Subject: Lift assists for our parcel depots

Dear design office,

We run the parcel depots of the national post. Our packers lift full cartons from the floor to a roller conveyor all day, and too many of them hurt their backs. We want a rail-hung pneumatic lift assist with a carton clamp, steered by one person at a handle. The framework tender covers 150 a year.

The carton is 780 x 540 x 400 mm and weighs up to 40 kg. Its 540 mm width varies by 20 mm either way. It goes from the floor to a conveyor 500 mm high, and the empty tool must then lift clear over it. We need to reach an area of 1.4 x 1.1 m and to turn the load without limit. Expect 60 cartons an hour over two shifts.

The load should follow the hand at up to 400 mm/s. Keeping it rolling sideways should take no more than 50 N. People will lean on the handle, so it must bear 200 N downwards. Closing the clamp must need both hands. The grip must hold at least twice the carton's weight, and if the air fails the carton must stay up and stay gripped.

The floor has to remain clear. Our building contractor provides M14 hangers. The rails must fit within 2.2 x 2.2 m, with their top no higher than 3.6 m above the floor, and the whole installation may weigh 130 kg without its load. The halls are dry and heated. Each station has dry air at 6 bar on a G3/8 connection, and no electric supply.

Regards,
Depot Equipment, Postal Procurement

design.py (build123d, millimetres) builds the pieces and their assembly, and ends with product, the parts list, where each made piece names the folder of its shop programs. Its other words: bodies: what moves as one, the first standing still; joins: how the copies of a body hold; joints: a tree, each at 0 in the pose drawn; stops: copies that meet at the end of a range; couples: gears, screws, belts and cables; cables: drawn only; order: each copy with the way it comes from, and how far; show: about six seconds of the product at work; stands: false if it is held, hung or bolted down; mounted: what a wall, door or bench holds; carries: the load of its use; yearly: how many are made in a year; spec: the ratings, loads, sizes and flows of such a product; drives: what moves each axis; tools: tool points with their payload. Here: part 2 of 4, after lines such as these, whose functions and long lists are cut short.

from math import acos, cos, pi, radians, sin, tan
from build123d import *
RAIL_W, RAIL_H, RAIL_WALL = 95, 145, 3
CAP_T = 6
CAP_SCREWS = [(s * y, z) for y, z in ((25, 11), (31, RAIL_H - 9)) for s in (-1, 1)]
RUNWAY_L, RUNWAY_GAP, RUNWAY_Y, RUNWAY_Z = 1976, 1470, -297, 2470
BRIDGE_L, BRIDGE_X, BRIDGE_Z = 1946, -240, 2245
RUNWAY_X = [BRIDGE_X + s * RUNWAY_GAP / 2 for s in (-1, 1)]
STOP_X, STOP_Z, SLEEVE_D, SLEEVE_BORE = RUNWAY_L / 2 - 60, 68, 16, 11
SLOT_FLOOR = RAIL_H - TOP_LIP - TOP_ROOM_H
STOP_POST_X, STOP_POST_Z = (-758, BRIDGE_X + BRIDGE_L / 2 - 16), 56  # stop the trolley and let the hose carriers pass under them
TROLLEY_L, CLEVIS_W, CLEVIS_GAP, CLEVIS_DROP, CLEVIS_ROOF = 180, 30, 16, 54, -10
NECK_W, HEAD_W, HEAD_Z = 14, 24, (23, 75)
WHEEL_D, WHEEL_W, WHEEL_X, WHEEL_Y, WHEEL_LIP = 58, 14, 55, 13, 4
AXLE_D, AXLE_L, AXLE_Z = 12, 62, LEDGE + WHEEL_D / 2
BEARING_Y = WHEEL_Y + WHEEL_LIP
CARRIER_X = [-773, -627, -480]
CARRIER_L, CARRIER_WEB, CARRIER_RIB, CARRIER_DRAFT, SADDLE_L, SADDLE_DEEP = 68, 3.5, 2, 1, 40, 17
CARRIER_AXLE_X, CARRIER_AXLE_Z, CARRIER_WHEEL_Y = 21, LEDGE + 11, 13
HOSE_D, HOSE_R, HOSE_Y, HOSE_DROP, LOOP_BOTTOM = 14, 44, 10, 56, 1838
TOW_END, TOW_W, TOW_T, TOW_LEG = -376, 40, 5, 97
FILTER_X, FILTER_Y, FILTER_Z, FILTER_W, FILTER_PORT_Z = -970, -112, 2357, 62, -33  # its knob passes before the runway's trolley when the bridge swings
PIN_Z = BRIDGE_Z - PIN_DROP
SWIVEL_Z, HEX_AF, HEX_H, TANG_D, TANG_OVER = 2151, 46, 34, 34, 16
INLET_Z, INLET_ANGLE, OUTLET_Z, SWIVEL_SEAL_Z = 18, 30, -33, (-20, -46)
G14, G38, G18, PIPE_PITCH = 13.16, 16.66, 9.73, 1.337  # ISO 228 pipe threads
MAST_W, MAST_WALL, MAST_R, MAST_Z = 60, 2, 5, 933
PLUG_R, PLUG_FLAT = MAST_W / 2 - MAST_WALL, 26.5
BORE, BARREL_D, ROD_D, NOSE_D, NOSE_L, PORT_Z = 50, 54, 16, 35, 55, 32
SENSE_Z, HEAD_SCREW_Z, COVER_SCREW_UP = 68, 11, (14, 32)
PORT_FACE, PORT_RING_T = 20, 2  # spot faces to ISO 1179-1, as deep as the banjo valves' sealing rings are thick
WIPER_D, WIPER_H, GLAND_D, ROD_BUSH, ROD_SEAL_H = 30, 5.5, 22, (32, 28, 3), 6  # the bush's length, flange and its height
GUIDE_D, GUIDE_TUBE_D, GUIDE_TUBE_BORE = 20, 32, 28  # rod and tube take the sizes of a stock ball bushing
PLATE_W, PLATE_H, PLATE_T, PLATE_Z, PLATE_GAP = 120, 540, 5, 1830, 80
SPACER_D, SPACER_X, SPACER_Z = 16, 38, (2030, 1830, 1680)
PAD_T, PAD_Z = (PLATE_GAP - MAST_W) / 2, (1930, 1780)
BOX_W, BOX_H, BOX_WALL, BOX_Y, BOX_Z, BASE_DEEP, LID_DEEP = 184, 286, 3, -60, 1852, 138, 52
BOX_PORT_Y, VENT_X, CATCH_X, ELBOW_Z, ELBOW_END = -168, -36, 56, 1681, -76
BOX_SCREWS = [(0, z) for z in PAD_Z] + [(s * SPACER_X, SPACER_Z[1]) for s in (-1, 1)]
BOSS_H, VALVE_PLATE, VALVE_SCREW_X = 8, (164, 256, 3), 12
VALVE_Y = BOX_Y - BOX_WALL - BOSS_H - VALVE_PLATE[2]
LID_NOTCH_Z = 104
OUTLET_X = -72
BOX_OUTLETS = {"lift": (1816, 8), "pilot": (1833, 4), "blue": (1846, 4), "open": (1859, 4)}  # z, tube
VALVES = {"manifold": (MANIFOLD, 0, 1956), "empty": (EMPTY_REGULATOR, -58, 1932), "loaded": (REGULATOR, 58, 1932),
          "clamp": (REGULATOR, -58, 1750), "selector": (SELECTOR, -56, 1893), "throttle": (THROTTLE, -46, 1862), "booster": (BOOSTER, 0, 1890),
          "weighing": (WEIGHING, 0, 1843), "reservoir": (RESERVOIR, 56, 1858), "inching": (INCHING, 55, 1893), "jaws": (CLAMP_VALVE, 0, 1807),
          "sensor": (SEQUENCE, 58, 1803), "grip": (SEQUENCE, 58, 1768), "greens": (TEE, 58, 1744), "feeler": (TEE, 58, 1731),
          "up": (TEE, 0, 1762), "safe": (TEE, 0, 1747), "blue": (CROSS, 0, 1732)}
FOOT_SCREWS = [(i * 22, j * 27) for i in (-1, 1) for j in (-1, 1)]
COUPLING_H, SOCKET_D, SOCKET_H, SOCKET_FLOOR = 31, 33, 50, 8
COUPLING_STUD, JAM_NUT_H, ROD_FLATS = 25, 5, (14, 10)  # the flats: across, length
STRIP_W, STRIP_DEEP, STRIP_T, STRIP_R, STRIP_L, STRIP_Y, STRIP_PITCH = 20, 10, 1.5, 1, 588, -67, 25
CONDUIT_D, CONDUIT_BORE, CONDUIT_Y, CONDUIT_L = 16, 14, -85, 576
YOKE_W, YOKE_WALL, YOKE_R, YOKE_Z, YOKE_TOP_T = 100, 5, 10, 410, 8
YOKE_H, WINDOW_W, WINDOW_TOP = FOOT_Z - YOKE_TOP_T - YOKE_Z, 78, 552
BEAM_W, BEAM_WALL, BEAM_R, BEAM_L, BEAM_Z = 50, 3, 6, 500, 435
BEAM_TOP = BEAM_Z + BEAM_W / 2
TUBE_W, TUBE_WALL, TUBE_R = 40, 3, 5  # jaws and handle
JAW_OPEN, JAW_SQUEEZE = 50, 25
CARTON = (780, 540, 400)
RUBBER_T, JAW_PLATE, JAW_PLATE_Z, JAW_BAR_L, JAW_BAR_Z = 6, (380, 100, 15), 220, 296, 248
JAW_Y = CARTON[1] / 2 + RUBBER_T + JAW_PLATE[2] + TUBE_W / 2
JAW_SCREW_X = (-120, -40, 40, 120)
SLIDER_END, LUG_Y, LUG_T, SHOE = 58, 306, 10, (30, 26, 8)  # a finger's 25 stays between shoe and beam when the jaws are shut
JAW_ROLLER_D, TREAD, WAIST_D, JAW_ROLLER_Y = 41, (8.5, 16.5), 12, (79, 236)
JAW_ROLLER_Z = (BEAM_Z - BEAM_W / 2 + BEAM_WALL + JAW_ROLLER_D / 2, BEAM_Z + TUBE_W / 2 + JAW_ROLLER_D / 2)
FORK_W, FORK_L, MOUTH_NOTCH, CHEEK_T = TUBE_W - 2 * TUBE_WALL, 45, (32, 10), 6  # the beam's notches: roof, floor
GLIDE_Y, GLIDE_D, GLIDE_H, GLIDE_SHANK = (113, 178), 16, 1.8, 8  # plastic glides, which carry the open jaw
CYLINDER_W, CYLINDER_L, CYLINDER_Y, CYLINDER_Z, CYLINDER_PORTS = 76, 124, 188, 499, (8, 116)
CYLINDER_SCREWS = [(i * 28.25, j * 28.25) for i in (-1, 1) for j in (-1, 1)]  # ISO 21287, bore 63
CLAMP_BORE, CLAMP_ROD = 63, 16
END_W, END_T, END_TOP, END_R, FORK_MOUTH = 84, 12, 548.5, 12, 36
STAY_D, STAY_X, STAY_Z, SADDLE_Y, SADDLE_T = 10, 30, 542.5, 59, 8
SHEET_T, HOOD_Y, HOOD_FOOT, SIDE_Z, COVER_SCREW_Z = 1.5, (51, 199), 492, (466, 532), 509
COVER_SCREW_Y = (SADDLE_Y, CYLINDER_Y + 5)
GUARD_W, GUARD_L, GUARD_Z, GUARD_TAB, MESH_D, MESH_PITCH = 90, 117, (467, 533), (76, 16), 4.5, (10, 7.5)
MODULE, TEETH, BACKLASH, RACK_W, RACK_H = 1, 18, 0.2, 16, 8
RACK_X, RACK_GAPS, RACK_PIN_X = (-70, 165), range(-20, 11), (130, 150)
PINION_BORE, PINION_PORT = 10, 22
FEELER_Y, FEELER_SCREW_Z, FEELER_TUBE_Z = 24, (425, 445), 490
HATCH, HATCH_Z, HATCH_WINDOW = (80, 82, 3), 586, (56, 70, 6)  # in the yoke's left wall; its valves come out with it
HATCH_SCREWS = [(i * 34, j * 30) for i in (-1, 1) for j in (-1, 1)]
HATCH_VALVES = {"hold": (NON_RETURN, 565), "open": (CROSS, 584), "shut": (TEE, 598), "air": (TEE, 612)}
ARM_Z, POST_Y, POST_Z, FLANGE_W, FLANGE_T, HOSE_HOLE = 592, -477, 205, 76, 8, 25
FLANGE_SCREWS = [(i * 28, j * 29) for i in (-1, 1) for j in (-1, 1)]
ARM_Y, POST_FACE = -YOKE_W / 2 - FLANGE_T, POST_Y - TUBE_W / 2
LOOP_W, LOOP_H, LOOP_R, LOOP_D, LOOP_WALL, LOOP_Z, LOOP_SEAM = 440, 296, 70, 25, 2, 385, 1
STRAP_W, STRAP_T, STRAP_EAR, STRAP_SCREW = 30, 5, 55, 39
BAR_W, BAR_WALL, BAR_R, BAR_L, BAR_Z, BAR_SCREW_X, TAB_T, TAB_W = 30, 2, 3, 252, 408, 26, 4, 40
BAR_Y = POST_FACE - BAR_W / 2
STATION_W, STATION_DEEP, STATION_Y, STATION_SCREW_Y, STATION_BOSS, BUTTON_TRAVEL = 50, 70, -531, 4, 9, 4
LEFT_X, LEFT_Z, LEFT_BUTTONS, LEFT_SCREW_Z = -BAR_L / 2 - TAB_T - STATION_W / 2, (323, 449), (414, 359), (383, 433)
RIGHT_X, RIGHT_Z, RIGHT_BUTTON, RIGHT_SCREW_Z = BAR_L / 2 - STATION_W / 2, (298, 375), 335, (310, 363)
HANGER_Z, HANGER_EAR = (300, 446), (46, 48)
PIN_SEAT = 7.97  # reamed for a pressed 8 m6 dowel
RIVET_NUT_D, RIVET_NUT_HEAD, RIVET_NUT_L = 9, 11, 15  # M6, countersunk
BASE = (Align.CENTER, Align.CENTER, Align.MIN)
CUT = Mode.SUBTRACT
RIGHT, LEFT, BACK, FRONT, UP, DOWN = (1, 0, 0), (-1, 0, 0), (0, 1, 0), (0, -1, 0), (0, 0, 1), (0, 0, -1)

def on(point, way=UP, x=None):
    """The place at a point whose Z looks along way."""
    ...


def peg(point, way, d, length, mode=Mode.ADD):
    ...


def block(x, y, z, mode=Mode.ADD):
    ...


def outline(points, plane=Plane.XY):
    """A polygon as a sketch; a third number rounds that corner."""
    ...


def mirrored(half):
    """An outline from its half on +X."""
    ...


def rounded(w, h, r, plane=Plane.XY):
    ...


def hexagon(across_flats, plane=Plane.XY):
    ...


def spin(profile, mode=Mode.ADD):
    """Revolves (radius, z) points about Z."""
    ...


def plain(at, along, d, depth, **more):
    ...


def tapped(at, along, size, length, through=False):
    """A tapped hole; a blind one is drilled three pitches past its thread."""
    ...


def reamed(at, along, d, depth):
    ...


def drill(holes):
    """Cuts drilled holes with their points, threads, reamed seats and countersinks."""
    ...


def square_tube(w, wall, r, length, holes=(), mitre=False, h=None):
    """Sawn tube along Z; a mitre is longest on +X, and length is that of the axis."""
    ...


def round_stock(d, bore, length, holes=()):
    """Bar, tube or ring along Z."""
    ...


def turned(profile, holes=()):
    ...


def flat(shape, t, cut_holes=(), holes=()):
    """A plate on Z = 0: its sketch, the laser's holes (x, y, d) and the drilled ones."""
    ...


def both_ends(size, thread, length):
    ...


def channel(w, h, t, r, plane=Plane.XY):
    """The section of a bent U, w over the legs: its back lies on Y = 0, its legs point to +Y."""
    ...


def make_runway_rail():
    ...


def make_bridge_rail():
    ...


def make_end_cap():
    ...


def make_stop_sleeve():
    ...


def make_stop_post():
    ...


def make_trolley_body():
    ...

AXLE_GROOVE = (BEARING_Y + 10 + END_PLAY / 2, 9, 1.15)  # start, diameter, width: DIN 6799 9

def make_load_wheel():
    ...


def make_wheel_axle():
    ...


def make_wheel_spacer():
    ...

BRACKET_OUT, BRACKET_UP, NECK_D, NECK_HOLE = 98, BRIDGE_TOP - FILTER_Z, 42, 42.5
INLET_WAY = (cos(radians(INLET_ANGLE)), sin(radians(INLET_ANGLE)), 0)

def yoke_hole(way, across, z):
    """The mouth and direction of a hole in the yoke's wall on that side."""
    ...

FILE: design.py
YOKE_HOLES = ([plain(*yoke_hole(FRONT, x, ARM_Z + z), 9, YOKE_WALL + 1) for x, z in FLANGE_SCREWS]
              + [plain(*yoke_hole(FRONT, 0, ARM_Z), HOSE_HOLE, YOKE_WALL + 1), plain(*yoke_hole(LEFT, 0, BEAM_Z), PINION_PORT + 0.5, YOKE_WALL + 1),
                 plain(*yoke_hole(RIGHT, 0, BEAM_Z), 5.5, YOKE_WALL + 1, countersink=11.3)]
              + [tapped(*yoke_hole(LEFT, y, HATCH_Z + z), 5, YOKE_WALL, True) for y, z in HATCH_SCREWS]
              + [plain(*yoke_hole(LEFT, FEELER_Y + s * 7, FEELER_TUBE_Z), 8, YOKE_WALL + 1) for s in (-1, 1)]
              + [tapped(*yoke_hole(LEFT, FEELER_Y, z), 4, YOKE_WALL, True) for z in FEELER_SCREW_Z])
YOKE_WINDOW = [(YOKE_W / 2 - YOKE_WALL, -12), (YOKE_W / 2 - YOKE_WALL, BEAM_TOP + 2 - YOKE_Z, 5.5),
               (WINDOW_W / 2, BEAM_TOP + 2 - YOKE_Z), (WINDOW_W / 2, WINDOW_TOP - YOKE_Z, 5.5)]


def make_yoke():
    with BuildPart() as yoke:
        add(square_tube(YOKE_W, YOKE_WALL, YOKE_R, YOKE_H, YOKE_HOLES))
        extrude(outline(mirrored(YOKE_WINDOW), Plane.XZ), YOKE_W, both=True, mode=CUT)
        extrude(rounded(*HATCH_WINDOW, Plane((0, 0, HATCH_Z - YOKE_Z), x_dir=FRONT, z_dir=LEFT)), YOKE_W, mode=CUT)
    return yoke.part


HATCH_VALVE_SCREWS = [(s * VALVE_SCREW_X, z - HATCH_Z) for _, z in HATCH_VALVES.values() for s in (-1, 1)]


def make_hatch():
    w, h, t = HATCH
    return flat(rounded(w, h, 4), t, [(*p, 5.5) for p in HATCH_SCREWS] + [(*p, 4.5) for p in HATCH_VALVE_SCREWS])


YOKE_TOP_HOLES = [tapped((x, y, YOKE_TOP_T), DOWN, 8, YOKE_TOP_T, True) for x, y in FOOT_SCREWS]


def make_yoke_top():
    return flat(rounded(YOKE_W, YOKE_W, YOKE_R), YOKE_TOP_T, holes=YOKE_TOP_HOLES)


FLANGE_PAD_T = 12
FLANGE_PAD_HOLES = [tapped((x, y, FLANGE_PAD_T), DOWN, 8, FLANGE_PAD_T, True) for x, y in FLANGE_SCREWS]


def make_flange_pad():  # takes the handle's screws, inside the yoke
    return flat(rounded(72, 72, 3), FLANGE_PAD_T, [(0, 0, HOSE_HOLE)], FLANGE_PAD_HOLES)


YOKE_SPACER = (60, 40, YOKE_W / 2 - YOKE_WALL - BEAM_W / 2)


def make_yoke_spacer():
    w, h, length = YOKE_SPACER
    return square_tube(w, BEAM_WALL, BEAM_R, length, h=h)


BEAM_HOLES = [reamed((-BEAM_W / 2, 0, BEAM_L / 2), RIGHT, PINION_PORT, BEAM_WALL + 2), reamed((-BEAM_W / 2, 0, BEAM_L / 2), RIGHT, PINION_BORE, BEAM_W + 2)]
NOTCH_R = 3


def notch(length):
    """The outline of a notch in a tube's end, about that end."""
    return rounded(FORK_W, 2 * length, NOTCH_R)


def make_beam():  # precision tube to EN 10305-5, its inner seam scarfed; Y is up
    with BuildPart() as beam:
        add(square_tube(BEAM_W, BEAM_WALL, BEAM_R, BEAM_L, BEAM_HOLES))
        for way, length in zip((BACK, FRONT), MOUTH_NOTCH):
            for z in (0, BEAM_L):
                extrude(on((0, 0, z), way, RIGHT) * notch(length), BEAM_W, mode=CUT)
    return beam.part


CHEEK_PIN_L = 45
CHEEK_HOLES = [reamed((0, 0, CHEEK_T), DOWN, PIN_SEAT, CHEEK_T + 2)]


def make_cheek():  # short, so that the cylinder's screws go in behind it
    foot, mouth = BEAM_TOP - JAW_ROLLER_Z[1], BEAM_L / 2 - JAW_ROLLER_Y[1]
    return flat(outline([(-10, foot), (mouth, foot), (mouth, 11, 8), (-10, 11, 8)]), CHEEK_T, holes=CHEEK_HOLES)


SADDLE_HOLES = [tapped((s * END_W / 2, COVER_SCREW_Z - BEAM_TOP, SADDLE_T / 2), (-s, 0, 0), 4, 9, True) for s in (-1, 1)]


def make_saddle():  # carries the covers' inner ends
    gap, top = END_W / 2 - 9, COVER_SCREW_Z + 9 - BEAM_TOP
    return flat(outline(mirrored([(BEAM_W / 2, 0), (END_W / 2, 6), (END_W / 2, top, 2), (gap, top, 2), (gap, SADDLE_T, 2)])), SADDLE_T, holes=SADDLE_HOLES)


END_HOLES = ([tapped((s * END_W / 2, COVER_SCREW_Z - CYLINDER_Z, COVER_SCREW_Y[1] - CYLINDER_Y), (-s, 0, 0), 4, 9) for s in (-1, 1)]
             + [plain((x, y, END_T), DOWN, 9, END_T + 1, countersink=18) for x, y in CYLINDER_SCREWS]
             + [plain((s * STAY_X, STAY_Z - CYLINDER_Z, END_T), DOWN, 6.6, END_T + 1) for s in (-1, 1)])


def make_end_plate():
    """A fork on the beam: the cylinder drops in from above, and the stays slide in through its wide mouth."""
    top, fork = END_TOP - CYLINDER_Z, CLAMP_ROD / 2 + 1.5
    shape = outline(mirrored([(END_W / 2, BEAM_TOP - CYLINDER_Z), (END_W / 2, top, END_R), (FORK_MOUTH / 2, top, 2), (FORK_MOUTH / 2, 37, 5),
                              (fork, 20, 5), (fork, -fork, fork - 0.5)]))
    return flat(shape, END_T, holes=END_HOLES)


STAY_HOLES = both_ends(6, 14, 2 * CYLINDER_Y)


def make_stay():
    return round_stock(STAY_D, 0, 2 * CYLINDER_Y, STAY_HOLES)


HOOD_W, HOOD_H, HOOD_L = END_W + 2 * SHEET_T, END_TOP + SHEET_T - HOOD_FOOT, HOOD_Y[1] - HOOD_Y[0]
HOOD_HOLES = [(END_TOP + SHEET_T - COVER_SCREW_Z, y - HOOD_Y[0]) for y in COVER_SCREW_Y]  # below the top, along


def make_hood():
    with BuildPart() as hood:
        extrude(channel(HOOD_W, HOOD_H, SHEET_T, END_R), HOOD_L)
        for below, along in HOOD_HOLES:
            peg((-HOOD_W, below, along), RIGHT, 4.5, 2 * HOOD_W, CUT)
    return hood.part


def make_side_sheet():
    shape = outline([(0, 0), (HOOD_L, 0), (HOOD_L, SIDE_Z[1] - SIDE_Z[0]), (0, SIDE_Z[1] - SIDE_Z[0])])
    return flat(shape, SHEET_T, [(along, COVER_SCREW_Z - SIDE_Z[0], 4.5) for _, along in HOOD_HOLES])


def mesh(first, rows):
    """Staggered holes as (across, along the guard)."""
    along, across = MESH_PITCH
    return [(first + row * across, 6 + (k + row % 2 / 2) * along) for row in range(rows) for k in range(11)]


GUARD_H, GUARD_SIDE_MESH, GUARD_TOP_MESH = GUARD_Z[1] - GUARD_Z[0], mesh(8.5, 8), mesh(-30, 9)


def make_guard():
    """Its top lies on Y = 0; the tab stands on the end plate, two thicknesses behind Z = 0."""
    t, (tab_w, tab_h) = SHEET_T, GUARD_TAB
    with BuildPart() as guard:
        extrude(channel(GUARD_W, GUARD_H, t, t), GUARD_L)
        with BuildSketch(Plane.YZ):
            with BuildLine():
                RadiusArc((0, 0), (-t, -t), t)
                Polyline((-t, -t), (-tab_h, -t), (-tab_h, -2 * t), (-t, -2 * t))
                RadiusArc((-t, -2 * t), (t, 0), -2 * t)
                Line((t, 0), (0, 0))
            make_face()
        extrude(amount=tab_w / 2, both=True)
        for s in (-1, 1):
            peg((s * STAY_X, GUARD_Z[1] - STAY_Z, -t), DOWN, 6.6, t, CUT)
        with Locations([on((0, y, z), RIGHT) for y, z in GUARD_SIDE_MESH]):
            Cylinder(MESH_D / 2, GUARD_W + 2, mode=CUT)
        with Locations([on((x, 0, z), BACK) for x, z in GUARD_TOP_MESH]):
            Cylinder(MESH_D / 2, 2 * t + 1, mode=CUT)
    return guard.part


# ---- Jaws
SLIDER_L, JAW_ARM_L = JAW_Y - SLIDER_END, BEAM_Z - JAW_BAR_Z - TUBE_W / 2
# In the slider X is up. Its glides: the side, and the place along the beam
GLIDE_SIDES = [(RIGHT, GLIDE_Y[0]), (LEFT, GLIDE_Y[1]), *[(way, y) for way in (FRONT, BACK) for y in GLIDE_Y]]
GLIDE_SEATS = [((way[0] * TUBE_W / 2, way[1] * TUBE_W / 2, y - SLIDER_END), way) for way, y in GLIDE_SIDES]
SLIDER_HOLES = ([reamed((TUBE_W / 2, 0, x - SLIDER_END), LEFT, PIN_SEAT, TUBE_W + 2) for x in RACK_PIN_X]
                + [reamed((JAW_ROLLER_Z[0] - BEAM_Z, -TUBE_W / 2, JAW_ROLLER_Y[0] - SLIDER_END), BACK, PIN_SEAT, TUBE_W + 2)]
                + [reamed(seat, (-way[0], -way[1], 0), PIN_SEAT, TUBE_WALL + 2) for seat, way in GLIDE_SEATS])


def make_slider():
    with BuildPart() as slider:
        add(square_tube(TUBE_W, TUBE_WALL, TUBE_R, SLIDER_L, SLIDER_HOLES, mitre=True))
        extrude(on((0, 0, 0), RIGHT, BACK) * notch(FORK_L), TUBE_W, both=True, mode=CUT)
    return slider.part


GLIDE_OUT = [(GLIDE_SHANK / 2 - 0.4, -TUBE_WALL), (GLIDE_SHANK / 2 + 0.03, 0.5 - TUBE_WALL), (GLIDE_SHANK / 2 + 0.03, 0), (GLIDE_D / 2, 0),
              (GLIDE_D / 2, GLIDE_H - 1), (GLIDE_D / 2 - 1.5, GLIDE_H)]


def make_glide():  # its head is faced to suit each lot of tube, for 0.2 of play
    return turned([(0, -TUBE_WALL), *GLIDE_OUT, (0, GLIDE_H)])


ROLLER_BUSH = (10, 8, 8)  # outside, bore, length
JAW_ROLLER_RIM = [(JAW_ROLLER_D / 2, TREAD[0]), (JAW_ROLLER_D / 2, TREAD[1] - 0.5), (JAW_ROLLER_D / 2 - 0.5, TREAD[1])]


def make_jaw_roller():  # the racks and the cylinder's rod pass between its treads
    half = [(WAIST_D / 2, TREAD[0]), *JAW_ROLLER_RIM, (ROLLER_BUSH[0] / 2, TREAD[1])]
    return turned(half + [(r, -z) for r, z in reversed(half)])


def make_jaw_arm():
    return square_tube(TUBE_W, TUBE_WALL, TUBE_R, JAW_ARM_L, mitre=True)


def rivet_nut_hole(at, along):
    return plain(at, along, RIVET_NUT_D, TUBE_WALL + 1, countersink=RIVET_NUT_HEAD)


JAW_BAR_HOLES = [rivet_nut_hole((0, TUBE_W / 2, JAW_BAR_L / 2 + x), FRONT) for x in JAW_SCREW_X]


def make_jaw_bar():
    return square_tube(TUBE_W, TUBE_WALL, TUBE_R, JAW_BAR_L, JAW_BAR_HOLES)


def make_shoe():  # spreads the lug's moment over the slider's wall
    w, length, t = SHOE
    return flat(rounded(w, length, 2), t)


LUG_HOLES = [plain((0, 0, LUG_T), DOWN, 14, LUG_T + 1)]  # the rod's M12 floats in it


def make_jaw_lug():
    foot = BEAM_Z + TUBE_W / 2 + SHOE[2] - CYLINDER_Z
    return flat(outline(mirrored([(SHOE[0] / 2, foot), (SHOE[0] / 2, 16, 10)])), LUG_T, holes=LUG_HOLES)


JAW_PLATE_HOLES = [plain((x, JAW_BAR_Z - JAW_PLATE_Z, 0), UP, 6.6, JAW_PLATE[2] + 1, countersink=13.5) for x in JAW_SCREW_X]


def make_jaw_plate():
    length, h, t = JAW_PLATE
    return flat(rounded(length, h, 3), t, holes=JAW_PLATE_HOLES)


PAD_OPENINGS = [(x, JAW_BAR_Z - JAW_PLATE_Z, 14) for x in JAW_SCREW_X]  # the plate comes off with its pad on


def make_jaw_pad():
    return flat(rounded(*JAW_PLATE[:2], 3), RUBBER_T, PAD_OPENINGS)


RACK_HOLES = [plain((x, 0, MODULE - RACK_H), UP, 8.2, RACK_H + 1) for x in RACK_PIN_X]  # it floats on two dowels
FLANK = tan(radians(20))


def make_rack():  # its pitch line lies on X
    half = (pi * MODULE / 2 + BACKLASH) / 2
    gap = outline(mirrored([(half - 1.25 * MODULE * FLANK, -1.25 * MODULE), (half + MODULE * FLANK, MODULE)]))
    with BuildPart() as rack:
        block(RACK_X, (-RACK_W / 2, RACK_W / 2), (MODULE - RACK_H, MODULE))
        with BuildSketch(Plane.XZ):
            with Locations([(k * pi * MODULE, 0) for k in RACK_GAPS]):
                add(gap)
        extrude(amount=RACK_W, both=True, mode=CUT)
        drill(RACK_HOLES)
    return rack.part


PITCH_R = MODULE * TEETH / 2
RACK_BACK = PITCH_R - MODULE + RACK_H
RACK_SLEEVE = (12, 9, TUBE_W - 2 * TUBE_WALL - RACK_H - 2)
# Rack guide: half its width, its length, its open and its shut face, the slots' floor and sides, the pinion's room
RACK_GUIDE_HALF = BEAM_W / 2 - BEAM_WALL - 0.8  # clears the tube at its smallest
RACK_GUIDE_L, RACK_GUIDE_Z = 60, (-RACK_W / 2, RACK_GUIDE_HALF)
RACK_SLOT_FLOOR, RACK_SLOT, PINION_ROOM, RACK_GUIDE_REBATE = RACK_W / 2 + 0.2, (RACK_BACK - RACK_H - 0.5, RACK_BACK + 0.1), 21, 3


def make_rack_sleeve():  # holds the rack level with its slot while the jaw goes in
    return round_stock(*RACK_SLEEVE)


def make_rack_guide():  # sits on the pinion's axle and keeps both racks in mesh
    half, (low, high), along = RACK_GUIDE_HALF, RACK_GUIDE_Z, (-RACK_GUIDE_L / 2, RACK_GUIDE_L / 2)
    with BuildPart() as guide:
        block((-half, half), along, RACK_GUIDE_Z)
        for s in (-1, 1):
            block([s * x for x in RACK_SLOT], along, (low, RACK_SLOT_FLOOR), CUT)
            block((s * half, s * (half - RACK_GUIDE_REBATE)), along, (high - RACK_GUIDE_REBATE, high), CUT)
        peg((0, 0, RACK_SLOT_FLOOR), DOWN, PINION_ROOM, RACK_SLOT_FLOOR - low, CUT)
        peg((0, 0, low), UP, PINION_BORE, high - low, CUT)
    return guide.part


def make_pinion():
    base, root, tip = PITCH_R * cos(radians(20)), PITCH_R - 1.25 * MODULE, PITCH_R + MODULE

    def flank(r):
        pressure = acos(min(base / r, 1))
        angle = (pi * MODULE / 2 - BACKLASH) / (2 * PITCH_R) + FLANK - radians(20) - tan(pressure) + pressure
        return r * cos(angle), r * sin(angle)

    side = [flank(r) for r in (root - 0.2, base, (base + PITCH_R) / 2, PITCH_R, PITCH_R + MODULE / 2, tip)]
    tooth = outline(side + [(x, -y) for x, y in reversed(side)])
    with BuildPart() as pinion:
        with BuildSketch():
            Circle(root)
            with PolarLocations(0, TEETH):
                add(tooth)
        extrude(amount=RACK_W / 2, both=True)
        peg((0, 0, -RACK_W), UP, PINION_BORE, BEAM_W, CUT)
    return pinion.part


SHAFT_END, SHAFT_STEP = YOKE_W / 2 - YOKE_WALL, -RACK_W / 2 - 0.2
SHAFT_OUT = [(PINION_PORT / 2 - 0.5, -YOKE_W / 2), (PINION_PORT / 2 - 0.03, 0.5 - YOKE_W / 2), (PINION_PORT / 2 - 0.03, SHAFT_STEP - 0.5),
             (PINION_PORT / 2 - 0.5, SHAFT_STEP), (PINION_BORE / 2 - 0.03, SHAFT_STEP), (PINION_BORE / 2 - 0.03, SHAFT_END - 0.5), (PINION_BORE / 2 - 0.5, SHAFT_END)]
SHAFT_HOLES = [tapped((0, 0, SHAFT_END), DOWN, 5, 13)]


def make_pinion_axle():
    return turned([(0, -YOKE_W / 2), *SHAFT_OUT, (0, SHAFT_END)], SHAFT_HOLES)


# ---- Handle
ARM_L, POST_L = ARM_Y - POST_Y, ARM_Z - POST_Z
ARM_HOLES = [plain((TUBE_W / 2, 0, ARM_Y - CONDUIT_Y - 2), LEFT, 20, TUBE_WALL + 1)]
STRAP_Z = [LOOP_Z + s * (LOOP_H / 2 - STRAP_SCREW) for s in (1, -1)]
POST_HOLES = ([rivet_nut_hole((TUBE_W / 2, 0, z - POST_Z), LEFT) for z in STRAP_Z]
              + [plain((TUBE_W / 2, 0, BAR_Z - POST_Z), LEFT, 22, TUBE_WALL + 1)])


def make_handle_arm():
    return square_tube(TUBE_W, TUBE_WALL, TUBE_R, ARM_L, ARM_HOLES, mitre=True)


def make_handle_post():
    return square_tube(TUBE_W, TUBE_WALL, TUBE_R, POST_L, POST_HOLES, mitre=True)


FLANGE_HOLES = [plain((x, y, FLANGE_T), DOWN, 9, FLANGE_T + 1) for x, y in FLANGE_SCREWS]


def make_arm_flange():
    return flat(rounded(FLANGE_W, FLANGE_W, 6), FLANGE_T, [(0, 0, HOSE_HOLE)], FLANGE_HOLES)


def make_handle_loop():
    """One tube, bent four times; its ends meet under the lower clamp, which is welded over them."""
    x, y = LOOP_W / 2, LOOP_H / 2
    with BuildPart() as loop:
        with BuildLine() as path:
            FilletPolyline((LOOP_SEAM / 2, -y), (x, -y), (x, y), (-x, y), (-x, -y), (-LOOP_SEAM / 2, -y), radius=LOOP_R)
        with BuildSketch(Plane((LOOP_SEAM / 2, -y, 0), z_dir=RIGHT)):
            Circle(LOOP_D / 2)
            Circle(LOOP_D / 2 - LOOP_WALL, mode=CUT)
        sweep(path=path.line)
    return loop.part


def make_loop_clamp():
    """The post's face is Y = 0, the loop's axis lies over X = 0, and the ear points to -X."""
    r, t = LOOP_D / 2, STRAP_T
    with BuildPart() as clamp:
        with BuildSketch():
            with BuildLine():
                Line((r, r), (r + t, r))
                ThreePointArc((r + t, r), (0, 2 * r + t), (-r - t, r))
                RadiusArc((-r - t, r), (-2 * r, t), r - t)
                Polyline((-2 * r, t), (-STRAP_EAR, t), (-STRAP_EAR, 0), (-2 * r, 0))
                RadiusArc((-2 * r, 0), (-r, r), -r)
                ThreePointArc((-r, r), (0, 2 * r), (r, r))
            make_face()
        extrude(amount=STRAP_W / 2, both=True)
        peg((-STRAP_SCREW, 0, 0), BACK, 6.6, t, CUT)
    return clamp.part


RIGHT_TUBE_X = RIGHT_X - 8
BAR_SLEEVE_D, BAR_SLEEVE_BORE, BAR_SLEEVE_SEAT = 14, (6.6, 11), BAR_W - 6
BAR_HOLES = ([plain((0, -BAR_W / 2, BAR_L / 2 + s * BAR_SCREW_X), BACK, BAR_SLEEVE_D + 0.25, BAR_W + 1) for s in (-1, 1)]
             + [plain((0, BAR_W / 2, BAR_L / 2), FRONT, 22, BAR_WALL + 1), plain((BAR_W / 2, 0, BAR_L / 2 + RIGHT_TUBE_X), LEFT, 18, BAR_WALL + 1)])


def make_crossbar():
    return square_tube(BAR_W, BAR_WALL, BAR_R, BAR_L, BAR_HOLES)


def make_bar_sleeve():
    """Welded through the crossbar, so that its sunk screw clamps solid metal."""
    shank, head = (d / 2 for d in BAR_SLEEVE_BORE)
    return turned([(shank, 0), (BAR_SLEEVE_D / 2, 0), (BAR_SLEEVE_D / 2, BAR_W), (head, BAR_W), (head, BAR_SLEEVE_SEAT), (shank, BAR_SLEEVE_SEAT)])


BACKING_T = 6
BACKING_HOLES = [tapped((s * BAR_SCREW_X, 0, BACKING_T), DOWN, 6, BACKING_T, True) for s in (-1, 1)]


def make_backing_plate():
    return flat(rounded(72, BAR_W, 3), BACKING_T, holes=BACKING_HOLES)


def make_left_tab():
    return flat(rounded(TAB_W, 68, 5), TAB_T, [(0, 0, 22), *[(STATION_SCREW_Y, z - BAR_Z, 4.5) for z in LEFT_SCREW_Z]])


def make_right_hanger():
    """A flat strap on Z = 0 with an ear bent up at its rear edge."""
    t, (low, high), (ear_l, ear_h) = TAB_T, (z - BAR_Z for z in HANGER_Z), HANGER_EAR
    edge = TAB_W / 2
    with BuildPart() as hanger:
        extrude(outline([(-edge, low, 3), (edge, low, 3), (edge, high), (-edge, high, 3)]), t)
        with BuildSketch(Plane.XZ.offset(-high)):
            with BuildLine():
                RadiusArc((edge, t), (edge + t, 2 * t), -t)
                Polyline((edge + t, 2 * t), (edge + t, ear_l), (edge + 2 * t, ear_l), (edge + 2 * t, 2 * t))
                RadiusArc((edge + 2 * t, 2 * t), (edge, 0), 2 * t)
                Line((edge, 0), (edge, t))
            make_face()
        extrude(amount=ear_h)
        for z in RIGHT_SCREW_Z:
            peg((STATION_SCREW_Y, z - BAR_Z, 0), UP, 4.5, t, CUT)
    return hanger.part


# ---- Standard parts
SOCKET_AF = {4: 3, 5: 4, 6: 5, 8: 6, 10: 8}
SMALL_SOCKET_AF = {3: 2, 4: 2.5, 5: 3, 6: 4, 8: 5, 10: 6}
NUT_AF = {5: 8, 8: 13, 10: 16, 12: 18}


def make_screw(standard, d, length):
    r = d / 2
    with BuildPart() as screw:
        shank = [(0, -length), (r - 0.5, -length), (r, 0.5 - length)]
        if standard == "ISO4762":
            head = {4: 7, 5: 8.5, 6: 10, 8: 13, 10: 16}[d] / 2
            spin([*shank, (r, 0), (head, 0), (head, 0.9 * d), (head - 0.1 * d, d), (0, d)])
            extrude(hexagon(SOCKET_AF[d], Plane.XY.offset(d)), -0.55 * d, mode=CUT)
        elif standard == "ISO7380":
            head, high = {3: 5.7, 4: 7.6, 5: 9.5, 6: 10.5, 8: 14}[d] / 2, 0.55 * d
            spin([*shank, (r, 0), (head, 0), (head, 0.15 * high), (0.8 * head, 0.65 * high), (0.48 * head, high), (0, high)])
            extrude(hexagon(SMALL_SOCKET_AF[d], Plane.XY.offset(high)), -0.33 * d, mode=CUT)
        elif standard == "ISO10642":
            spin([*shank, (r, -0.62 * d), (1.12 * d, 0), (0, 0)])
            extrude(hexagon(SMALL_SOCKET_AF[d]), -0.38 * d, mode=CUT)
        elif standard == "ISO4017":
            spin([*shank, (r, 0), (0, 0)])
            extrude(hexagon(NUT_AF[d]), 0.64 * d)
        else:  # threaded rod
            spin([*shank, (r, 0), (0, 0)])
    return screw.part


def make_nut(d, high, collar=0):
    with BuildPart() as nut:
        extrude(hexagon(NUT_AF[d]), high)
        r = NUT_AF[d] / 2 - 0.3
        if collar:
            spin([(0, high), (r, high), (r - min(1.2, collar / 3), high + collar), (0, high + collar)])
        peg((0, 0, 0), UP, d, high + collar, CUT)
    return nut.part


def make_rivet_nut():  # as set
    r, head, bulge = RIVET_NUT_D / 2, RIVET_NUT_HEAD / 2, -TUBE_WALL
    return turned([(3.3, 0), (head, 0), (r, r - head), (r, bulge), (r + 1.3, bulge), (r + 1.3, bulge - 1.5), (r, bulge - 1.5), (r, -RIVET_NUT_L),
                   (3, -RIVET_NUT_L), (3, bulge - 2), (3.3, bulge - 2)])


def make_clip(groove, outside, t):
    with BuildPart() as clip:
        with BuildSketch():
            Circle(outside / 2)
            Circle(groove / 2, mode=CUT)
            Rectangle(outside, 0.8 * groove, align=(Align.MIN, Align.CENTER), mode=CUT)
        extrude(amount=t)
    return clip.part


def make_o_ring(bore, cord):
    with BuildPart() as ring:
        Torus((bore + cord) / 2, cord / 2)
    return ring.part


def make_dowel(d, length):
    return turned([(0, 0), (0.4 * d, 0), (d / 2, 0.1 * d), (d / 2, length - 0.1 * d), (0.4 * d, length), (0, length)])


def make_buffer(d, high, stud, length):
    return turned([(0, -length), (stud / 2, -length), (stud / 2, 0), (d / 2, 0), (d / 2, high, 2), (0, high)])


def make_cup_seal(bore, outside, high):
    """Its lips point to +Z."""
    a, b = bore / 2, outside / 2
    return turned([(a + 0.3, 0), (b - 0.3, 0), (b + 0.32, high), (b - 0.9, high), ((a + b) / 2, high / 2), (a + 0.9, high), (a - 0.32, high)])


def make_wiper():
    """In a steel case; its lip points to -Z."""
    rod, case = ROD_D / 2, WIPER_D / 2 + 0.02
    return turned([(rod - 0.1, 0), (rod + 0.8, 0), (rod + 1.5, 1.5), (case, 1.5), (case, WIPER_H), (rod + 0.6, WIPER_H), (rod + 0.6, 2)])


def make_rod_bush():  # ISO 2795; its bore closes from 16.06 to 16.04 when it is pressed in
    (length, flange, high), bore, seat = ROD_BUSH, ROD_D / 2 + 0.02, GLAND_D / 2 + 0.02
    return turned([(bore, 0), (flange / 2, 0), (flange / 2, high), (seat, high), (seat, length), (bore, length)])


def make_tube_plug():  # its barbed ribs are drawn as one smooth spigot
    inner = TUBE_W - 2 * TUBE_WALL
    with BuildPart() as plug:
        extrude(rounded(TUBE_W, TUBE_W, TUBE_R), 2)
        extrude(rounded(inner + 0.04, inner + 0.04, TUBE_R - TUBE_WALL), -12)
        extrude(rounded(inner - 4, inner - 4, 1), -12, mode=CUT)
    return plug.part


def make_guide_plug():  # vented, since the guide rod pumps air; its ribs are drawn smooth
    spigot, rim = GUIDE_TUBE_BORE / 2 + 0.02, GUIDE_TUBE_D / 2
    return turned([(spigot - 2, -10), (spigot, -10), (spigot, 0), (rim, 0), (rim, 3, 1), (2.5, 3), (2.5, 0), (spigot - 2, 0)])


# ---- Pneumatic units; a fitting's thread points to -Z
BOWL_D = 59


def make_filter_body():
    half = FILTER_W / 2
    with BuildPart() as body:
        extrude(rounded(FILTER_W, FILTER_W, 12), -65)
        peg((0, 0, 0), UP, NECK_D, 14)
        peg((0, 0, 14), DOWN, 10, 14, CUT)  # adjusting screw
        peg((0, 0, -65), DOWN, BOWL_D, 8)
        peg((0, -half, FILTER_PORT_Z), FRONT, 38, 16)  # gauge case
        peg((0, -half - 16, FILTER_PORT_Z), BACK, 32, 2, CUT)
        peg((-half, 0, FILTER_PORT_Z), RIGHT, 12, FILTER_W, CUT)
        for s in (-1, 1):
            peg((s * half, 0, FILTER_PORT_Z), (-s, 0, 0), G38, 12, CUT)
    return body.part


def make_filter_knob():
    with BuildPart() as knob:
        spin([(0, -12), (5, -12), (5, 0), (18, 0), (18, 37, 3), (0, 37)])
        with Locations((0, 0, 10)):
            with PolarLocations(19, 12):
                Cylinder(2, 30, align=BASE, mode=CUT)
    return knob.part


def make_filter_guard():
    with BuildPart() as guard:
        spin([(8, -98), (32, -98, 5), (32, -9), (33.5, -9), (33.5, 0), (BOWL_D / 2, 0), (BOWL_D / 2, -95.5, 3), (8, -95.5)])
        for angle in (35, 125):
            with BuildSketch(Plane.XZ.rotated((0, 0, angle))):
                with Locations((0, -47)):
                    SlotOverall(74, 15, rotation=90)
            extrude(amount=40, both=True, mode=CUT)
    return guard.part


def make_filter_bowl():
    return turned([(4, -95.5), (BOWL_D / 2, -95.5, 3), (BOWL_D / 2, -8), (27, -8), (27, -88, 2), (4, -88)])


def make_filter_drain():
    return turned([(0, -17), (3, -17), (3, -13), (8, -12), (8, -7), (5, -6), (5, 0), (4, 0), (4, 7), (0, 7)])


def make_inlet_valve():
    with BuildPart() as valve:
        peg((0, 0, 0), DOWN, G38, 10)
        spin([(0, 0), (11, 0), (11, 11), (15, 16, 3), (15, 35, 3), (11, 38), (0, 38)])
        extrude(hexagon(24, Plane.XY.offset(38)), 11)
        peg((0, 0, 26), RIGHT, 14, 24)
        peg((24, 0, 26), RIGHT, 8.04, 10)
        peg((0, 0, -10), UP, 10, 60, CUT)
        peg((0, 0, 49), DOWN, G38, 10, CUT)
    return valve.part


BOX_VALVE_Z = 28


def make_box_valve():
    with BuildPart() as valve:
        peg((0, 0, 0), DOWN, 16, 16)
        extrude(hexagon(32), 10)
        spin([(0, 10), (10, 10), (10, 13), (16, 16, 3), (16, 40, 3), (7, 44), (7, BOX_VALVE_Z + 20), (0, BOX_VALVE_Z + 20)])
        peg((0, 0, BOX_VALVE_Z), BACK, 18, 26)
        peg((0, 0, BOX_VALVE_Z + 20), UP, 8.04, 12)
        peg((0, 0, -16), UP, 10, BOX_VALVE_Z + 20, CUT)
        peg((0, 0, BOX_VALVE_Z), BACK, 10, 26, CUT)
    return valve.part


def make_wing():  # sold on its valve, where it is keyed to the stem; drawn as a round seat
    with BuildPart() as wing:
        extrude(outline(mirrored([(21, 0, 2), (21, 14, 2), (6, 12)]), Plane.XZ), 3, both=True)
        peg((0, 0, 0), UP, 15, 13)
        peg((0, 0, 0), UP, 8, 10, CUT)
    return wing.part


def make_elbow(thread, stem, body, high, reach, tube):
    """An elbow fitting with its hose socket toward +X."""
    with BuildPart() as fitting:
        peg((0, 0, 0), DOWN, thread, stem)
        spin([(0, 0), (body / 2, 0), (body / 2, high + tube / 2 + 4, 3), (0, high + tube / 2 + 4)])
        peg((0, 0, high), RIGHT, tube + 5, reach)
        peg((0, 0, -stem), UP, min(10, thread - 5), stem + high + 2, CUT)
        peg((0, 0, high), RIGHT, tube, reach, CUT)
    return fitting.part


FILTER_ELBOW, TOW_FITTING, BANJO = (G38, 10, 32, 23, 40, HOSE_D), (16, 17, 22, 12, 14, HOSE_D), (G14, 10, 22, 8, 20, 10)


def make_outlet_fitting():
    with BuildPart() as fitting:
        peg((0, 0, 0), DOWN, G14, 10)
        extrude(hexagon(24), 10)
        spin([(0, 10), (11, 10), (11, 18), (8, 20), (8, 28), (0, 28)])
        peg((0, 0, -10), UP, 8, 38, CUT)
        peg((0, 0, 28), DOWN, 10, 14, CUT)
    return fitting.part


# Tubes down the mast's back: across toward -X, and tube
MAST_TUBES, MAST_TUBE_OUT, MAST_VALVE_TOP = {"lift": (26, 8), "pilot": (42, 4), "blue": (8, 4), "open": (-2, 4)}, 14, 18

FUSE_L, VENT_FUSE_L = 34, 22


BANJO_THREAD = (-PORT_RING_T, -PORT_RING_T - 10)


def banjo_bolt():
    """A valve's hollow screw, with its captive sealing ring under Z = 0."""
    seat, tip = BANJO_THREAD
    spin([(0, tip), (G14 / 2, tip), (G14 / 2, seat), (9, seat), (9, 25), (0, 25)])


def make_check_valve():  # a banjo; its button lets the air out by hand
    (lift, _), (pilot, tube), out = MAST_TUBES["lift"], MAST_TUBES["pilot"], MAST_TUBE_OUT
    with BuildPart() as valve:
        banjo_bolt()
        block((-9.5, pilot + 6), (-9.5, MAST_VALVE_TOP), (5, 23))
        peg((pilot, -9.5, out), FRONT, 8, 6)
        peg((0, 0, BANJO_THREAD[1]), UP, 8, 30, CUT)
        peg((0, 0, out), RIGHT, 8, lift, CUT)
        peg((lift, MAST_VALVE_TOP, out), FRONT, 8, MAST_VALVE_TOP + 4, CUT)
        peg((lift, MAST_VALVE_TOP, out), FRONT, G14, 12, CUT)
        peg((pilot, MAST_VALVE_TOP, out), FRONT, tube, 16, CUT)
    return valve.part


def make_fuse(thread, stem, across_flats, length, socket):
    with BuildPart() as fuse:
        peg((0, 0, 0), DOWN, thread, stem)
        extrude(hexagon(across_flats), length)
        peg((0, 0, -stem), UP, thread - 6, stem + length, CUT)
        peg((0, 0, length), DOWN, socket, 9, CUT)
    return fuse.part


def make_interlock_valve():  # a banjo, which senses through its stem
    with BuildPart() as valve:
        banjo_bolt()
        block((-9.5, 14), (-9.5, MAST_VALVE_TOP), (5, 23))
        peg((0, 0, BANJO_THREAD[1]), UP, 8, 16, CUT)
        for across, tube in (MAST_TUBES["blue"], MAST_TUBES["open"]):
            peg((across, MAST_VALVE_TOP, MAST_TUBE_OUT), FRONT, tube, STUB, CUT)
    return valve.part


def make_port_plug():
    with BuildPart() as plug:
        spin([(0, -10), (G14 / 2, -10), (G14 / 2, 0), (9, 0), (9, 2.5), (0, 2.5)])
        extrude(hexagon(6, Plane.XY.offset(2.5)), -6, mode=CUT)
    return plug.part


def make_silencer():
    with BuildPart() as silencer:
        spin([(0, -7), (G18 / 2, -7), (G18 / 2, 0), (5.5, 0), (5.5, 5), (4, 20), (0, 20)])
        extrude(hexagon(13), 5)
        peg((0, 0, -7), UP, 5, 24, CUT)
    return silencer.part


def make_rod_coupling():  # its ball joint is drawn solid
    with BuildPart() as coupling:
        spin([(0, -13), (6, -13), (6, 0), (8, 0), (8, 8), (12, 8), (14.5, 13), (14.5, COUPLING_H - 1), (13.5, COUPLING_H),
              (5, COUPLING_H), (5, COUPLING_H + COUPLING_STUD), (0, COUPLING_H + COUPLING_STUD)])
        extrude(hexagon(17), 7)
        for s in (-1, 1):  # spanner flats
            block((-15, 15), (s * 13.5, s * 15), (COUPLING_H - 10, COUPLING_H), CUT)
    return coupling.part


STUB = 8


def push_in(at, way, tube):
    peg(at, way, tube + 4, STUB)
    peg(at, way, tube, STUB, CUT)


def make_valve(valve, gauge=False, needles=()):  # stands on its back, Z = 0
    w, h, depth, ports = valve
    with BuildPart() as body:
        extrude(rounded(w, h, 2), depth)
        for x, y, tube in ports.values():
            push_in((x, y, depth), UP, tube)
        if gauge:
            peg((0, 6, depth), UP, 25, 12)
            peg((0, h / 2, depth / 2), BACK, 22, 18)
        for x, y in needles:
            peg((x, y, depth), UP, 9, 14)
        for s in (-1, 1):
            peg((s * VALVE_SCREW_X, 0, 0), UP, 4, 8, CUT)
    return body.part


FEELER_T, FEELER_TOP = 20, 455 - BEAM_Z


def make_feeler_valve():
    with BuildPart() as valve:
        block((-FEELER_T, 0), (-12, 12), (-FEELER_TOP, FEELER_TOP))
        peg((-FEELER_T / 2, 0, -FEELER_TOP), DOWN, 10, BEAM_Z - FEELER_TOP - CARTON[2])
        for s in (-1, 1):
            push_in((-FEELER_T / 2, s * 7, FEELER_TOP), UP, 4)
        for z in FEELER_SCREW_Z:
            peg((0, 0, z - BEAM_Z), LEFT, 4.3, FEELER_T, CUT)
    return valve.part


CLAMP_PISTON, ELBOW_H = (-84, -64), 11


def make_clamp_cylinder():
    """ISO 21287; the front face is Z = 0, and Y is up."""
    half = CYLINDER_W / 2
    with BuildPart() as cylinder:
        extrude(rounded(CYLINDER_W, CYLINDER_W, 6), -CYLINDER_L)
        peg((0, 0, CLAMP_PISTON[0] - JAW_SQUEEZE), UP, CLAMP_BORE, CLAMP_PISTON[1] - CLAMP_PISTON[0] + JAW_SQUEEZE + JAW_OPEN, CUT)
        peg((0, 0, 0), DOWN, CLAMP_ROD + 0.1, 20, CUT)
        for x, y in CYLINDER_SCREWS:
            peg((x, y, 0), DOWN, 8, 16, CUT)
        for z in CYLINDER_PORTS:  # low elbows in its G1/8 ports, drawn as part of it
            peg((0, half, -z), BACK, 13, ELBOW_H)
            push_in((0, half + ELBOW_H / 2, -z - 4), DOWN, 4)
    return cylinder.part


ROD_SHOULDER, ROD_THREAD = LUG_Y - CYLINDER_Y, 22


def make_clamp_rod():
    (low, high), piston, rod, end = CLAMP_PISTON, CLAMP_BORE / 2 - 0.05, CLAMP_ROD / 2, ROD_SHOULDER + ROD_THREAD
    return turned([(0, low), (piston, low), (piston, high), (rod, high), (rod, ROD_SHOULDER), (6, ROD_SHOULDER), (6, end - 1), (5, end), (0, end)])


# ---- Control box; its back is Z = 0, and Y is up
RIM, SPIRAL_D = 13, 12


def make_box_base():
    t = BOX_WALL
    with BuildPart() as base:
        extrude(rounded(BOX_W, BOX_H, 4), BASE_DEEP)
        extrude(rounded(BOX_W + 3, 16, 2, Plane((0, 6.5 - BOX_H / 2, 0))), BASE_DEEP - RIM - 14)  # plinth
        extrude(rounded(BOX_W - 2 * t, BOX_H - 2 * t, 2, Plane.XY.offset(t)), BASE_DEEP, mode=CUT)
        for x, z in BOX_SCREWS:
            peg((x, z - BOX_Z, t), UP, 18, BOSS_H)
            peg((x, z - BOX_Z, 0), UP, 9, t + BOSS_H, CUT)
        for z, tube in BOX_OUTLETS.values():
            peg((OUTLET_X, z - BOX_Z, 0), UP, tube + 2, t, CUT)
        depth = BOX_Y - BOX_PORT_Y
        peg((0, BOX_H / 2, depth), FRONT, 16.3, t, CUT)
        peg((VENT_X, BOX_H / 2, depth), FRONT, 12, t, CUT)
        peg((0, -BOX_H / 2 - 2, depth), BACK, 25.3, t + 2, CUT)
        peg((0, -BOX_H / 2, depth), FRONT, 36, 2, CUT)
        for s in (-1, 1):  # the lid snaps over a bead at top and bottom
            for x in (-CATCH_X, CATCH_X):
                block((x - 15, x + 15), (s * BOX_H / 2, s * (BOX_H / 2 + 0.8)), (BASE_DEEP - 6, BASE_DEEP - 3))
    return base.part


def make_box_lid():
    t = BOX_WALL
    with BuildPart() as lid:
        extrude(rounded(BOX_W, BOX_H, 4), LID_DEEP)
        fillet(lid.faces().sort_by(Axis.Z)[-1].edges(), 2)
        extrude(rounded(BOX_W + 10, BOX_H + 7, 6, Plane.XY.offset(t)), -RIM - t)
        extrude(rounded(BOX_W + 1, BOX_H + 2, 4), -RIM, mode=CUT)
        extrude(rounded(BOX_W - 2 * t, BOX_H - 2 * t, 2), LID_DEEP - t, mode=CUT)
        with Locations([(i * (BOX_W / 2 + 3), j * LID_NOTCH_Z, t) for i in (-1, 1) for j in (-1, 1)]):
            Box(5, 20, 5, mode=CUT)
        for x in (-CATCH_X, CATCH_X):
            for s in (-1, 1):
                block((x - 15, x + 15), (s * (BOX_H / 2 + 0.3), s * (BOX_H / 2 + 1)), (-9, -6.1))
            low = -BOX_H / 2 - 3.5
            grip = outline([(low, t), (low, -RIM), (low - 6, -RIM), (low - 6, 8), (low - 12, 14), (low - 12, 20), (low - 2, 16)], Plane.YZ.offset(x))
            extrude(grip, 21, both=True)
    return lid.part


def make_box_vent():  # lets out what the valves exhaust
    with BuildPart() as vent:
        spin([(0, -8), (6, -8), (6, 0), (8, 0), (8, 14, 2), (0, 14)])
        extrude(hexagon(17), 4)
        peg((0, 0, -8), UP, 8, 19, CUT)
        peg((0, -8, 8), BACK, 5, 16, CUT)
    return vent.part


def make_box_elbow():
    """A six-way tube coupling: in from above, out under its far end."""
    drop, reach = BOX_Z - BOX_H / 2 - ELBOW_Z, ELBOW_END - BOX_PORT_Y
    with BuildPart() as coupling:
        with BuildLine(Plane.YZ) as path:
            FilletPolyline((0, 0), (0, -drop), (reach - 30, -drop), radius=drop - 4)
        with BuildSketch():
            Circle(14)
            Circle(9, mode=CUT)
        sweep(path=path.line)
        peg((0, reach, -drop), FRONT, 33, 30)
        peg((0, 0, 0), UP, 25, 12)
        peg((0, 0, 0), UP, 18, 12, CUT)
        peg((0, reach - 30, -drop), BACK, 18, 26, CUT)
        peg((0, CONDUIT_Y - BOX_PORT_Y, -drop), DOWN, SPIRAL_D, 20, CUT)
    return coupling.part


def make_flat_nut(thread, across_flats, high):
    with BuildPart() as nut:
        extrude(hexagon(across_flats), high)
        peg((0, 0, 0), UP, thread, high, CUT)
    return nut.part


def make_conduit_clamp():
    """Its stud points to -Z; the conduit runs along Y."""
    out = STRIP_Y - CONDUIT_Y
    with BuildPart() as clamp:
        extrude(outline(mirrored([(14, 0, 1), (14, out + 13, 8)]), Plane.XZ), 9, both=True)
        block((-9, 9), (9, 16), (0, out - CONDUIT_D / 2))
        peg((0, -9, out), BACK, CONDUIT_D, 18, CUT)
        peg((0, 0, 0), DOWN, 5, 8)
    return clamp.part


def make_conduit_plug():
    return turned([(SPIRAL_D / 2, -8), (CONDUIT_BORE / 2 - 0.05, -8), (CONDUIT_BORE / 2 - 0.05, 0), (CONDUIT_D / 2, 0), (CONDUIT_D / 2, 12), (SPIRAL_D / 2, 12)])


def make_grommet(tube, wall):
    bore, neck, rim = tube / 2 + 0.1, tube / 2 + 2, tube / 2 + 3.2
    return turned([(bore, -1.5), (rim, -1.5, 1), (rim, 0), (neck, 0), (neck, wall), (neck + 0.5, wall), (neck - 0.5, wall + 2), (bore, wall + 2)])


def make_cable_tie():  # round the hose, its ribs and the carrier's lower edge
    web = CARRIER_WEB / 2
    inside = [(-web, -77), (web, -77), (web + SADDLE_DEEP, -65.5), (web + SADDLE_DEEP, -46.5), (web, -41.6), (-web, -41.6)]
    with BuildPart() as tie:
        with BuildSketch(Plane.YZ):
            add(outline(inside))
            offset(amount=1, kind=Kind.INTERSECTION)
            add(outline(inside), mode=CUT)
        extrude(amount=1.75, both=True)
    return tie.part


def make_hose_clip():
    with BuildPart() as clip:
        block((-7, 47), (-8, 8), (0, 18))
        for across, tube in MAST_TUBES.values():
            peg((across, -8, PLUG_R + MAST_TUBE_OUT - MAST_W / 2), BACK, tube + 0.4, 16, CUT)
    return clip.part


# ---- Button stations; the front is Z = 0, and Y is up
BUTTON_VALVE_L = 36


def make_station(span, buttons, screws, hose):
    """Y = 0 is the crossbar's middle; screws and tubes enter on +X, or the tubes at the top."""
    half, mid, high = STATION_W / 2, sum(span) / 2 - BAR_Z, span[1] - span[0]
    with BuildPart() as station:
        extrude(rounded(STATION_W, high, 3, Plane((0, mid, 0))), -STATION_DEEP)
        extrude(rounded(STATION_W - 8, high - 5, 1, Plane((0, mid, -2.5))), 5 - STATION_DEEP, mode=CUT)
        for z in buttons:
            peg((0, z - BAR_Z, 0), DOWN, 22.5, 2.5, CUT)  # standard 22.5 mm button hole
        for z in screws:
            mouth = (half, z - BAR_Z, STATION_Y - BAR_Y - STATION_SCREW_Y)
            peg(mouth, LEFT, 10, STATION_BOSS)
            peg(mouth, LEFT, 4, STATION_BOSS, CUT)
        peg(*hose, 4.5, CUT)
    return station.part


def make_button_valve():
    with BuildPart() as valve:
        extrude(rounded(32, 46, 2, Plane((0, 6, 0))), 1.5)  # legend plate
        peg((0, 0, 0), UP, 30, 9)
        peg((0, 0, 0), DOWN, 22.3, 2.5)
        peg((0, 0, -2.5), DOWN, 24, 4)
        block((-8, 8), (-11, 11), (-6.5, -BUTTON_VALVE_L))
        peg((0, 0, 9), DOWN, 18.2, 8 + BUTTON_TRAVEL, CUT)
        for s in (-1, 1):
            peg((0, s * 6, -BUTTON_VALVE_L), UP, 4, 6, CUT)
    return valve.part


def make_button():
    low = 9 + BUTTON_TRAVEL
    return turned([(0, 1), (9, 1), (9, low), (17, low), (17, low + 10, 3), (0, low + 11)])


def make_carton():
    with BuildPart() as carton:
        Box(*CARTON, align=BASE)
        with Locations((0, 0, 6)):
            Box(*(v - 12 for v in CARTON), align=BASE, mode=CUT)
    return carton.part


# ---- Places
SIGNS = (-1, 1)
TROLLEYS = [Location((x, 0, RUNWAY_Z), (0, 0, 90)) for x in RUNWAY_X] + [Pos(0, 0, BRIDGE_Z)]
WHEELS = [(i * WHEEL_X, j) for i in SIGNS for j in SIGNS]  # along the trolley, side
RUNWAYS = [Location((x, RUNWAY_Y, RUNWAY_Z), (0, 0, 90)) for x in RUNWAY_X]
BRIDGE = Pos(BRIDGE_X, 0, BRIDGE_Z)
RAIL_ENDS = [place * on((s * length / 2, 0, 0), (s, 0, 0), (0, s, 0))
             for place, length in ((RUNWAYS[0], RUNWAY_L), (RUNWAYS[1], RUNWAY_L), (BRIDGE, BRIDGE_L)) for s in SIGNS]
STOPS = [place * on((s * STOP_X, -RAIL_W / 2, STOP_Z), FRONT) for place in RUNWAYS for s in SIGNS]
CARRIER_AXLES = [Pos(x + s * CARRIER_AXLE_X, 0, BRIDGE_Z + CARRIER_AXLE_Z) for x in CARRIER_X for s in SIGNS]
FILTER, SWIVEL, MAST = Pos(FILTER_X, FILTER_Y, FILTER_Z), Pos(0, 0, SWIVEL_Z), Pos(0, 0, MAST_Z)
TOW = on((0, CLEVIS_W / 2 + TOW_T, PIN_Z), FRONT, RIGHT)
# The banjo's socket lies level, so that it passes under the tow arm when the mast swings.
BANJO_AT = on((HEX_AF / 2 * INLET_WAY[0], HEX_AF / 2 * INLET_WAY[1], SWIVEL_Z + INLET_Z), INLET_WAY, (-INLET_WAY[1], INLET_WAY[0], 0))
CHECK_AT, INTERLOCK_AT = (on((0, PLUG_R, MAST_Z + z), BACK, LEFT) for z in (PORT_Z, SENSE_Z))
FUSE_AT = CHECK_AT * on((MAST_TUBES["lift"][0], MAST_VALVE_TOP, MAST_TUBE_OUT), BACK, UP)
BOX = on((0, BOX_Y, BOX_Z), FRONT, RIGHT)
BOX_TOP, BOX_FLOOR, PLATE_OUT = BOX_Z + BOX_H / 2, BOX_Z - BOX_H / 2, PLATE_GAP / 2 + PLATE_T
PLATE_SCREWS = ([on((s * SPACER_X, -PLATE_OUT, z), FRONT) for z in SPACER_Z[::2] for s in SIGNS]
                + [on((s * SPACER_X, PLATE_OUT, z), BACK) for z in SPACER_Z for s in SIGNS] + [on((0, PLATE_OUT, z), BACK) for z in PAD_Z])
HOSE_CLIP_Z = (1130, 1380)
HALVES = [Rot(0, 0, 0), Rot(0, 0, 180)]  # the clamp's front and rear
CYLINDERS = [half * on((0, -CYLINDER_Y, CYLINDER_Z), FRONT, RIGHT) for half in HALVES]
RACKS = [on((0, 0, BEAM_Z + PITCH_R), DOWN, FRONT), on((0, 0, BEAM_Z - PITCH_R), UP, BACK)]
PINION, HATCH_AT = on((0, 0, BEAM_Z), RIGHT, UP), on((-YOKE_W / 2, 0, HATCH_Z), LEFT, FRONT)
SLIDERS = [half * on((0, -SLIDER_END, BEAM_Z), FRONT, UP) for half in HALVES]
GLIDES = [slider * on(*seat) for slider in SLIDERS for seat in GLIDE_SEATS]
JAW_ROLLERS = [on((0, s * y, z), (s, 0, 0), (0, s, 0)) for y, z in zip(JAW_ROLLER_Y, JAW_ROLLER_Z) for s in SIGNS]  # in the sliders, then on the beam
BUTTONS = [on((x, STATION_Y, z), FRONT, RIGHT) for x, z in ((LEFT_X, LEFT_BUTTONS[0]), (LEFT_X, LEFT_BUTTONS[1]), (RIGHT_X, RIGHT_BUTTON))]
STRAP_FACE = POST_FACE - STRAP_T
WASHER_T = 1.6
RACK_PINS = [rack * Pos(x, 0, PITCH_R - TUBE_W / 2) for rack in RACKS for x in RACK_PIN_X]


def at_wheels(out):
    return [trolley * on((x, s * out, AXLE_Z), (0, s, 0), UP) for trolley in TROLLEYS for x, s in WHEELS]


def valve_at(name):
    return on((VALVES[name][1], VALVE_Y, VALVES[name][2]), FRONT, RIGHT)


def hatch_valve_at(name):
    return on((-YOKE_W / 2, 0, HATCH_VALVES[name][1]), RIGHT, BACK)


def grommet_at(name):
    return on((OUTLET_X, VALVE_Y, BOX_OUTLETS[name][0]), BACK)


def on_mast(way, z):
    return on((way[0] * MAST_W / 2, way[1] * MAST_W / 2, z), way)


def each(piece, places):
    return [place * piece for place in places]


def in_halves(*places):
    return [half * place for half in HALVES for place in places]


if __name__ == "__main__":
    washer_6, washer_8 = round_stock(12, 6.4, WASHER_T), round_stock(16, 8.4, WASHER_T)
    button, button_valve = make_button(), make_button_valve()
    left_station = make_station(LEFT_Z, LEFT_BUTTONS, LEFT_SCREW_Z, ((STATION_W / 2, 0, STATION_Y - BAR_Y), LEFT, 22))
    right_station = make_station(RIGHT_Z, [RIGHT_BUTTON], RIGHT_SCREW_Z, ((RIGHT_TUBE_X - RIGHT_X, RIGHT_Z[1] - BAR_Z, STATION_Y - BAR_Y), FRONT, 18))
    assembly = Compound(children=[
        *each(make_runway_rail(), RUNWAYS),  # Runway rail
        BRIDGE * make_bridge_rail(),  # Bridge rail-1
        *each(make_end_cap(), RAIL_ENDS),  # End cap
        *each(make_screw("ISO7380", 6, 16), [end * Pos(y, z, CAP_T) for end in RAIL_ENDS for y, z in CAP_SCREWS]),  # Cap screw
        *each(make_screw("ISO4017", 10, 110), STOPS),  # Stop bolt
        *each(make_stop_sleeve(), [stop * Pos(0, 0, RAIL_WALL + 0.1 - RAIL_W) for stop in STOPS]),  # Stop sleeve
        *each(make_nut(10, 8.4, 3), [stop * on((0, 0, -RAIL_W), DOWN) for stop in STOPS]),  # Stop nut
        *each(make_stop_post(), [Pos(x, 0, BRIDGE_Z + STOP_POST_Z) for x in STOP_POST_X]),  # Stop post
        *each(make_screw("ISO4762", 8, 16), [Pos(x, 0, BRIDGE_Z + SLOT_FLOOR) for x in STOP_POST_X]),  # Post screw
        *each(make_trolley_body(), TROLLEYS),  # Trolley body
        *each(make_wheel_axle(), [t * on((s * WHEEL_X, 0, AXLE_Z), BACK) for t in TROLLEYS for s in SIGNS]),  # Wheel axle
        *each(make_wheel_spacer(), at_wheels(HEAD_W / 2)),  # Wheel spacer
        *each(make_load_wheel(), at_wheels(WHEEL_Y)),  # Load wheel
        *each(round_stock(18.4, 12, 10), at_wheels(BEARING_Y)),  # Wheel bearing inner
        *each(round_stock(32, 19, 10), at_wheels(BEARING_Y)),  # Wheel bearing outer
        *each(make_clip(9, 18.5, 1.1), at_wheels(AXLE_GROOVE[0])),  # Wheel clip
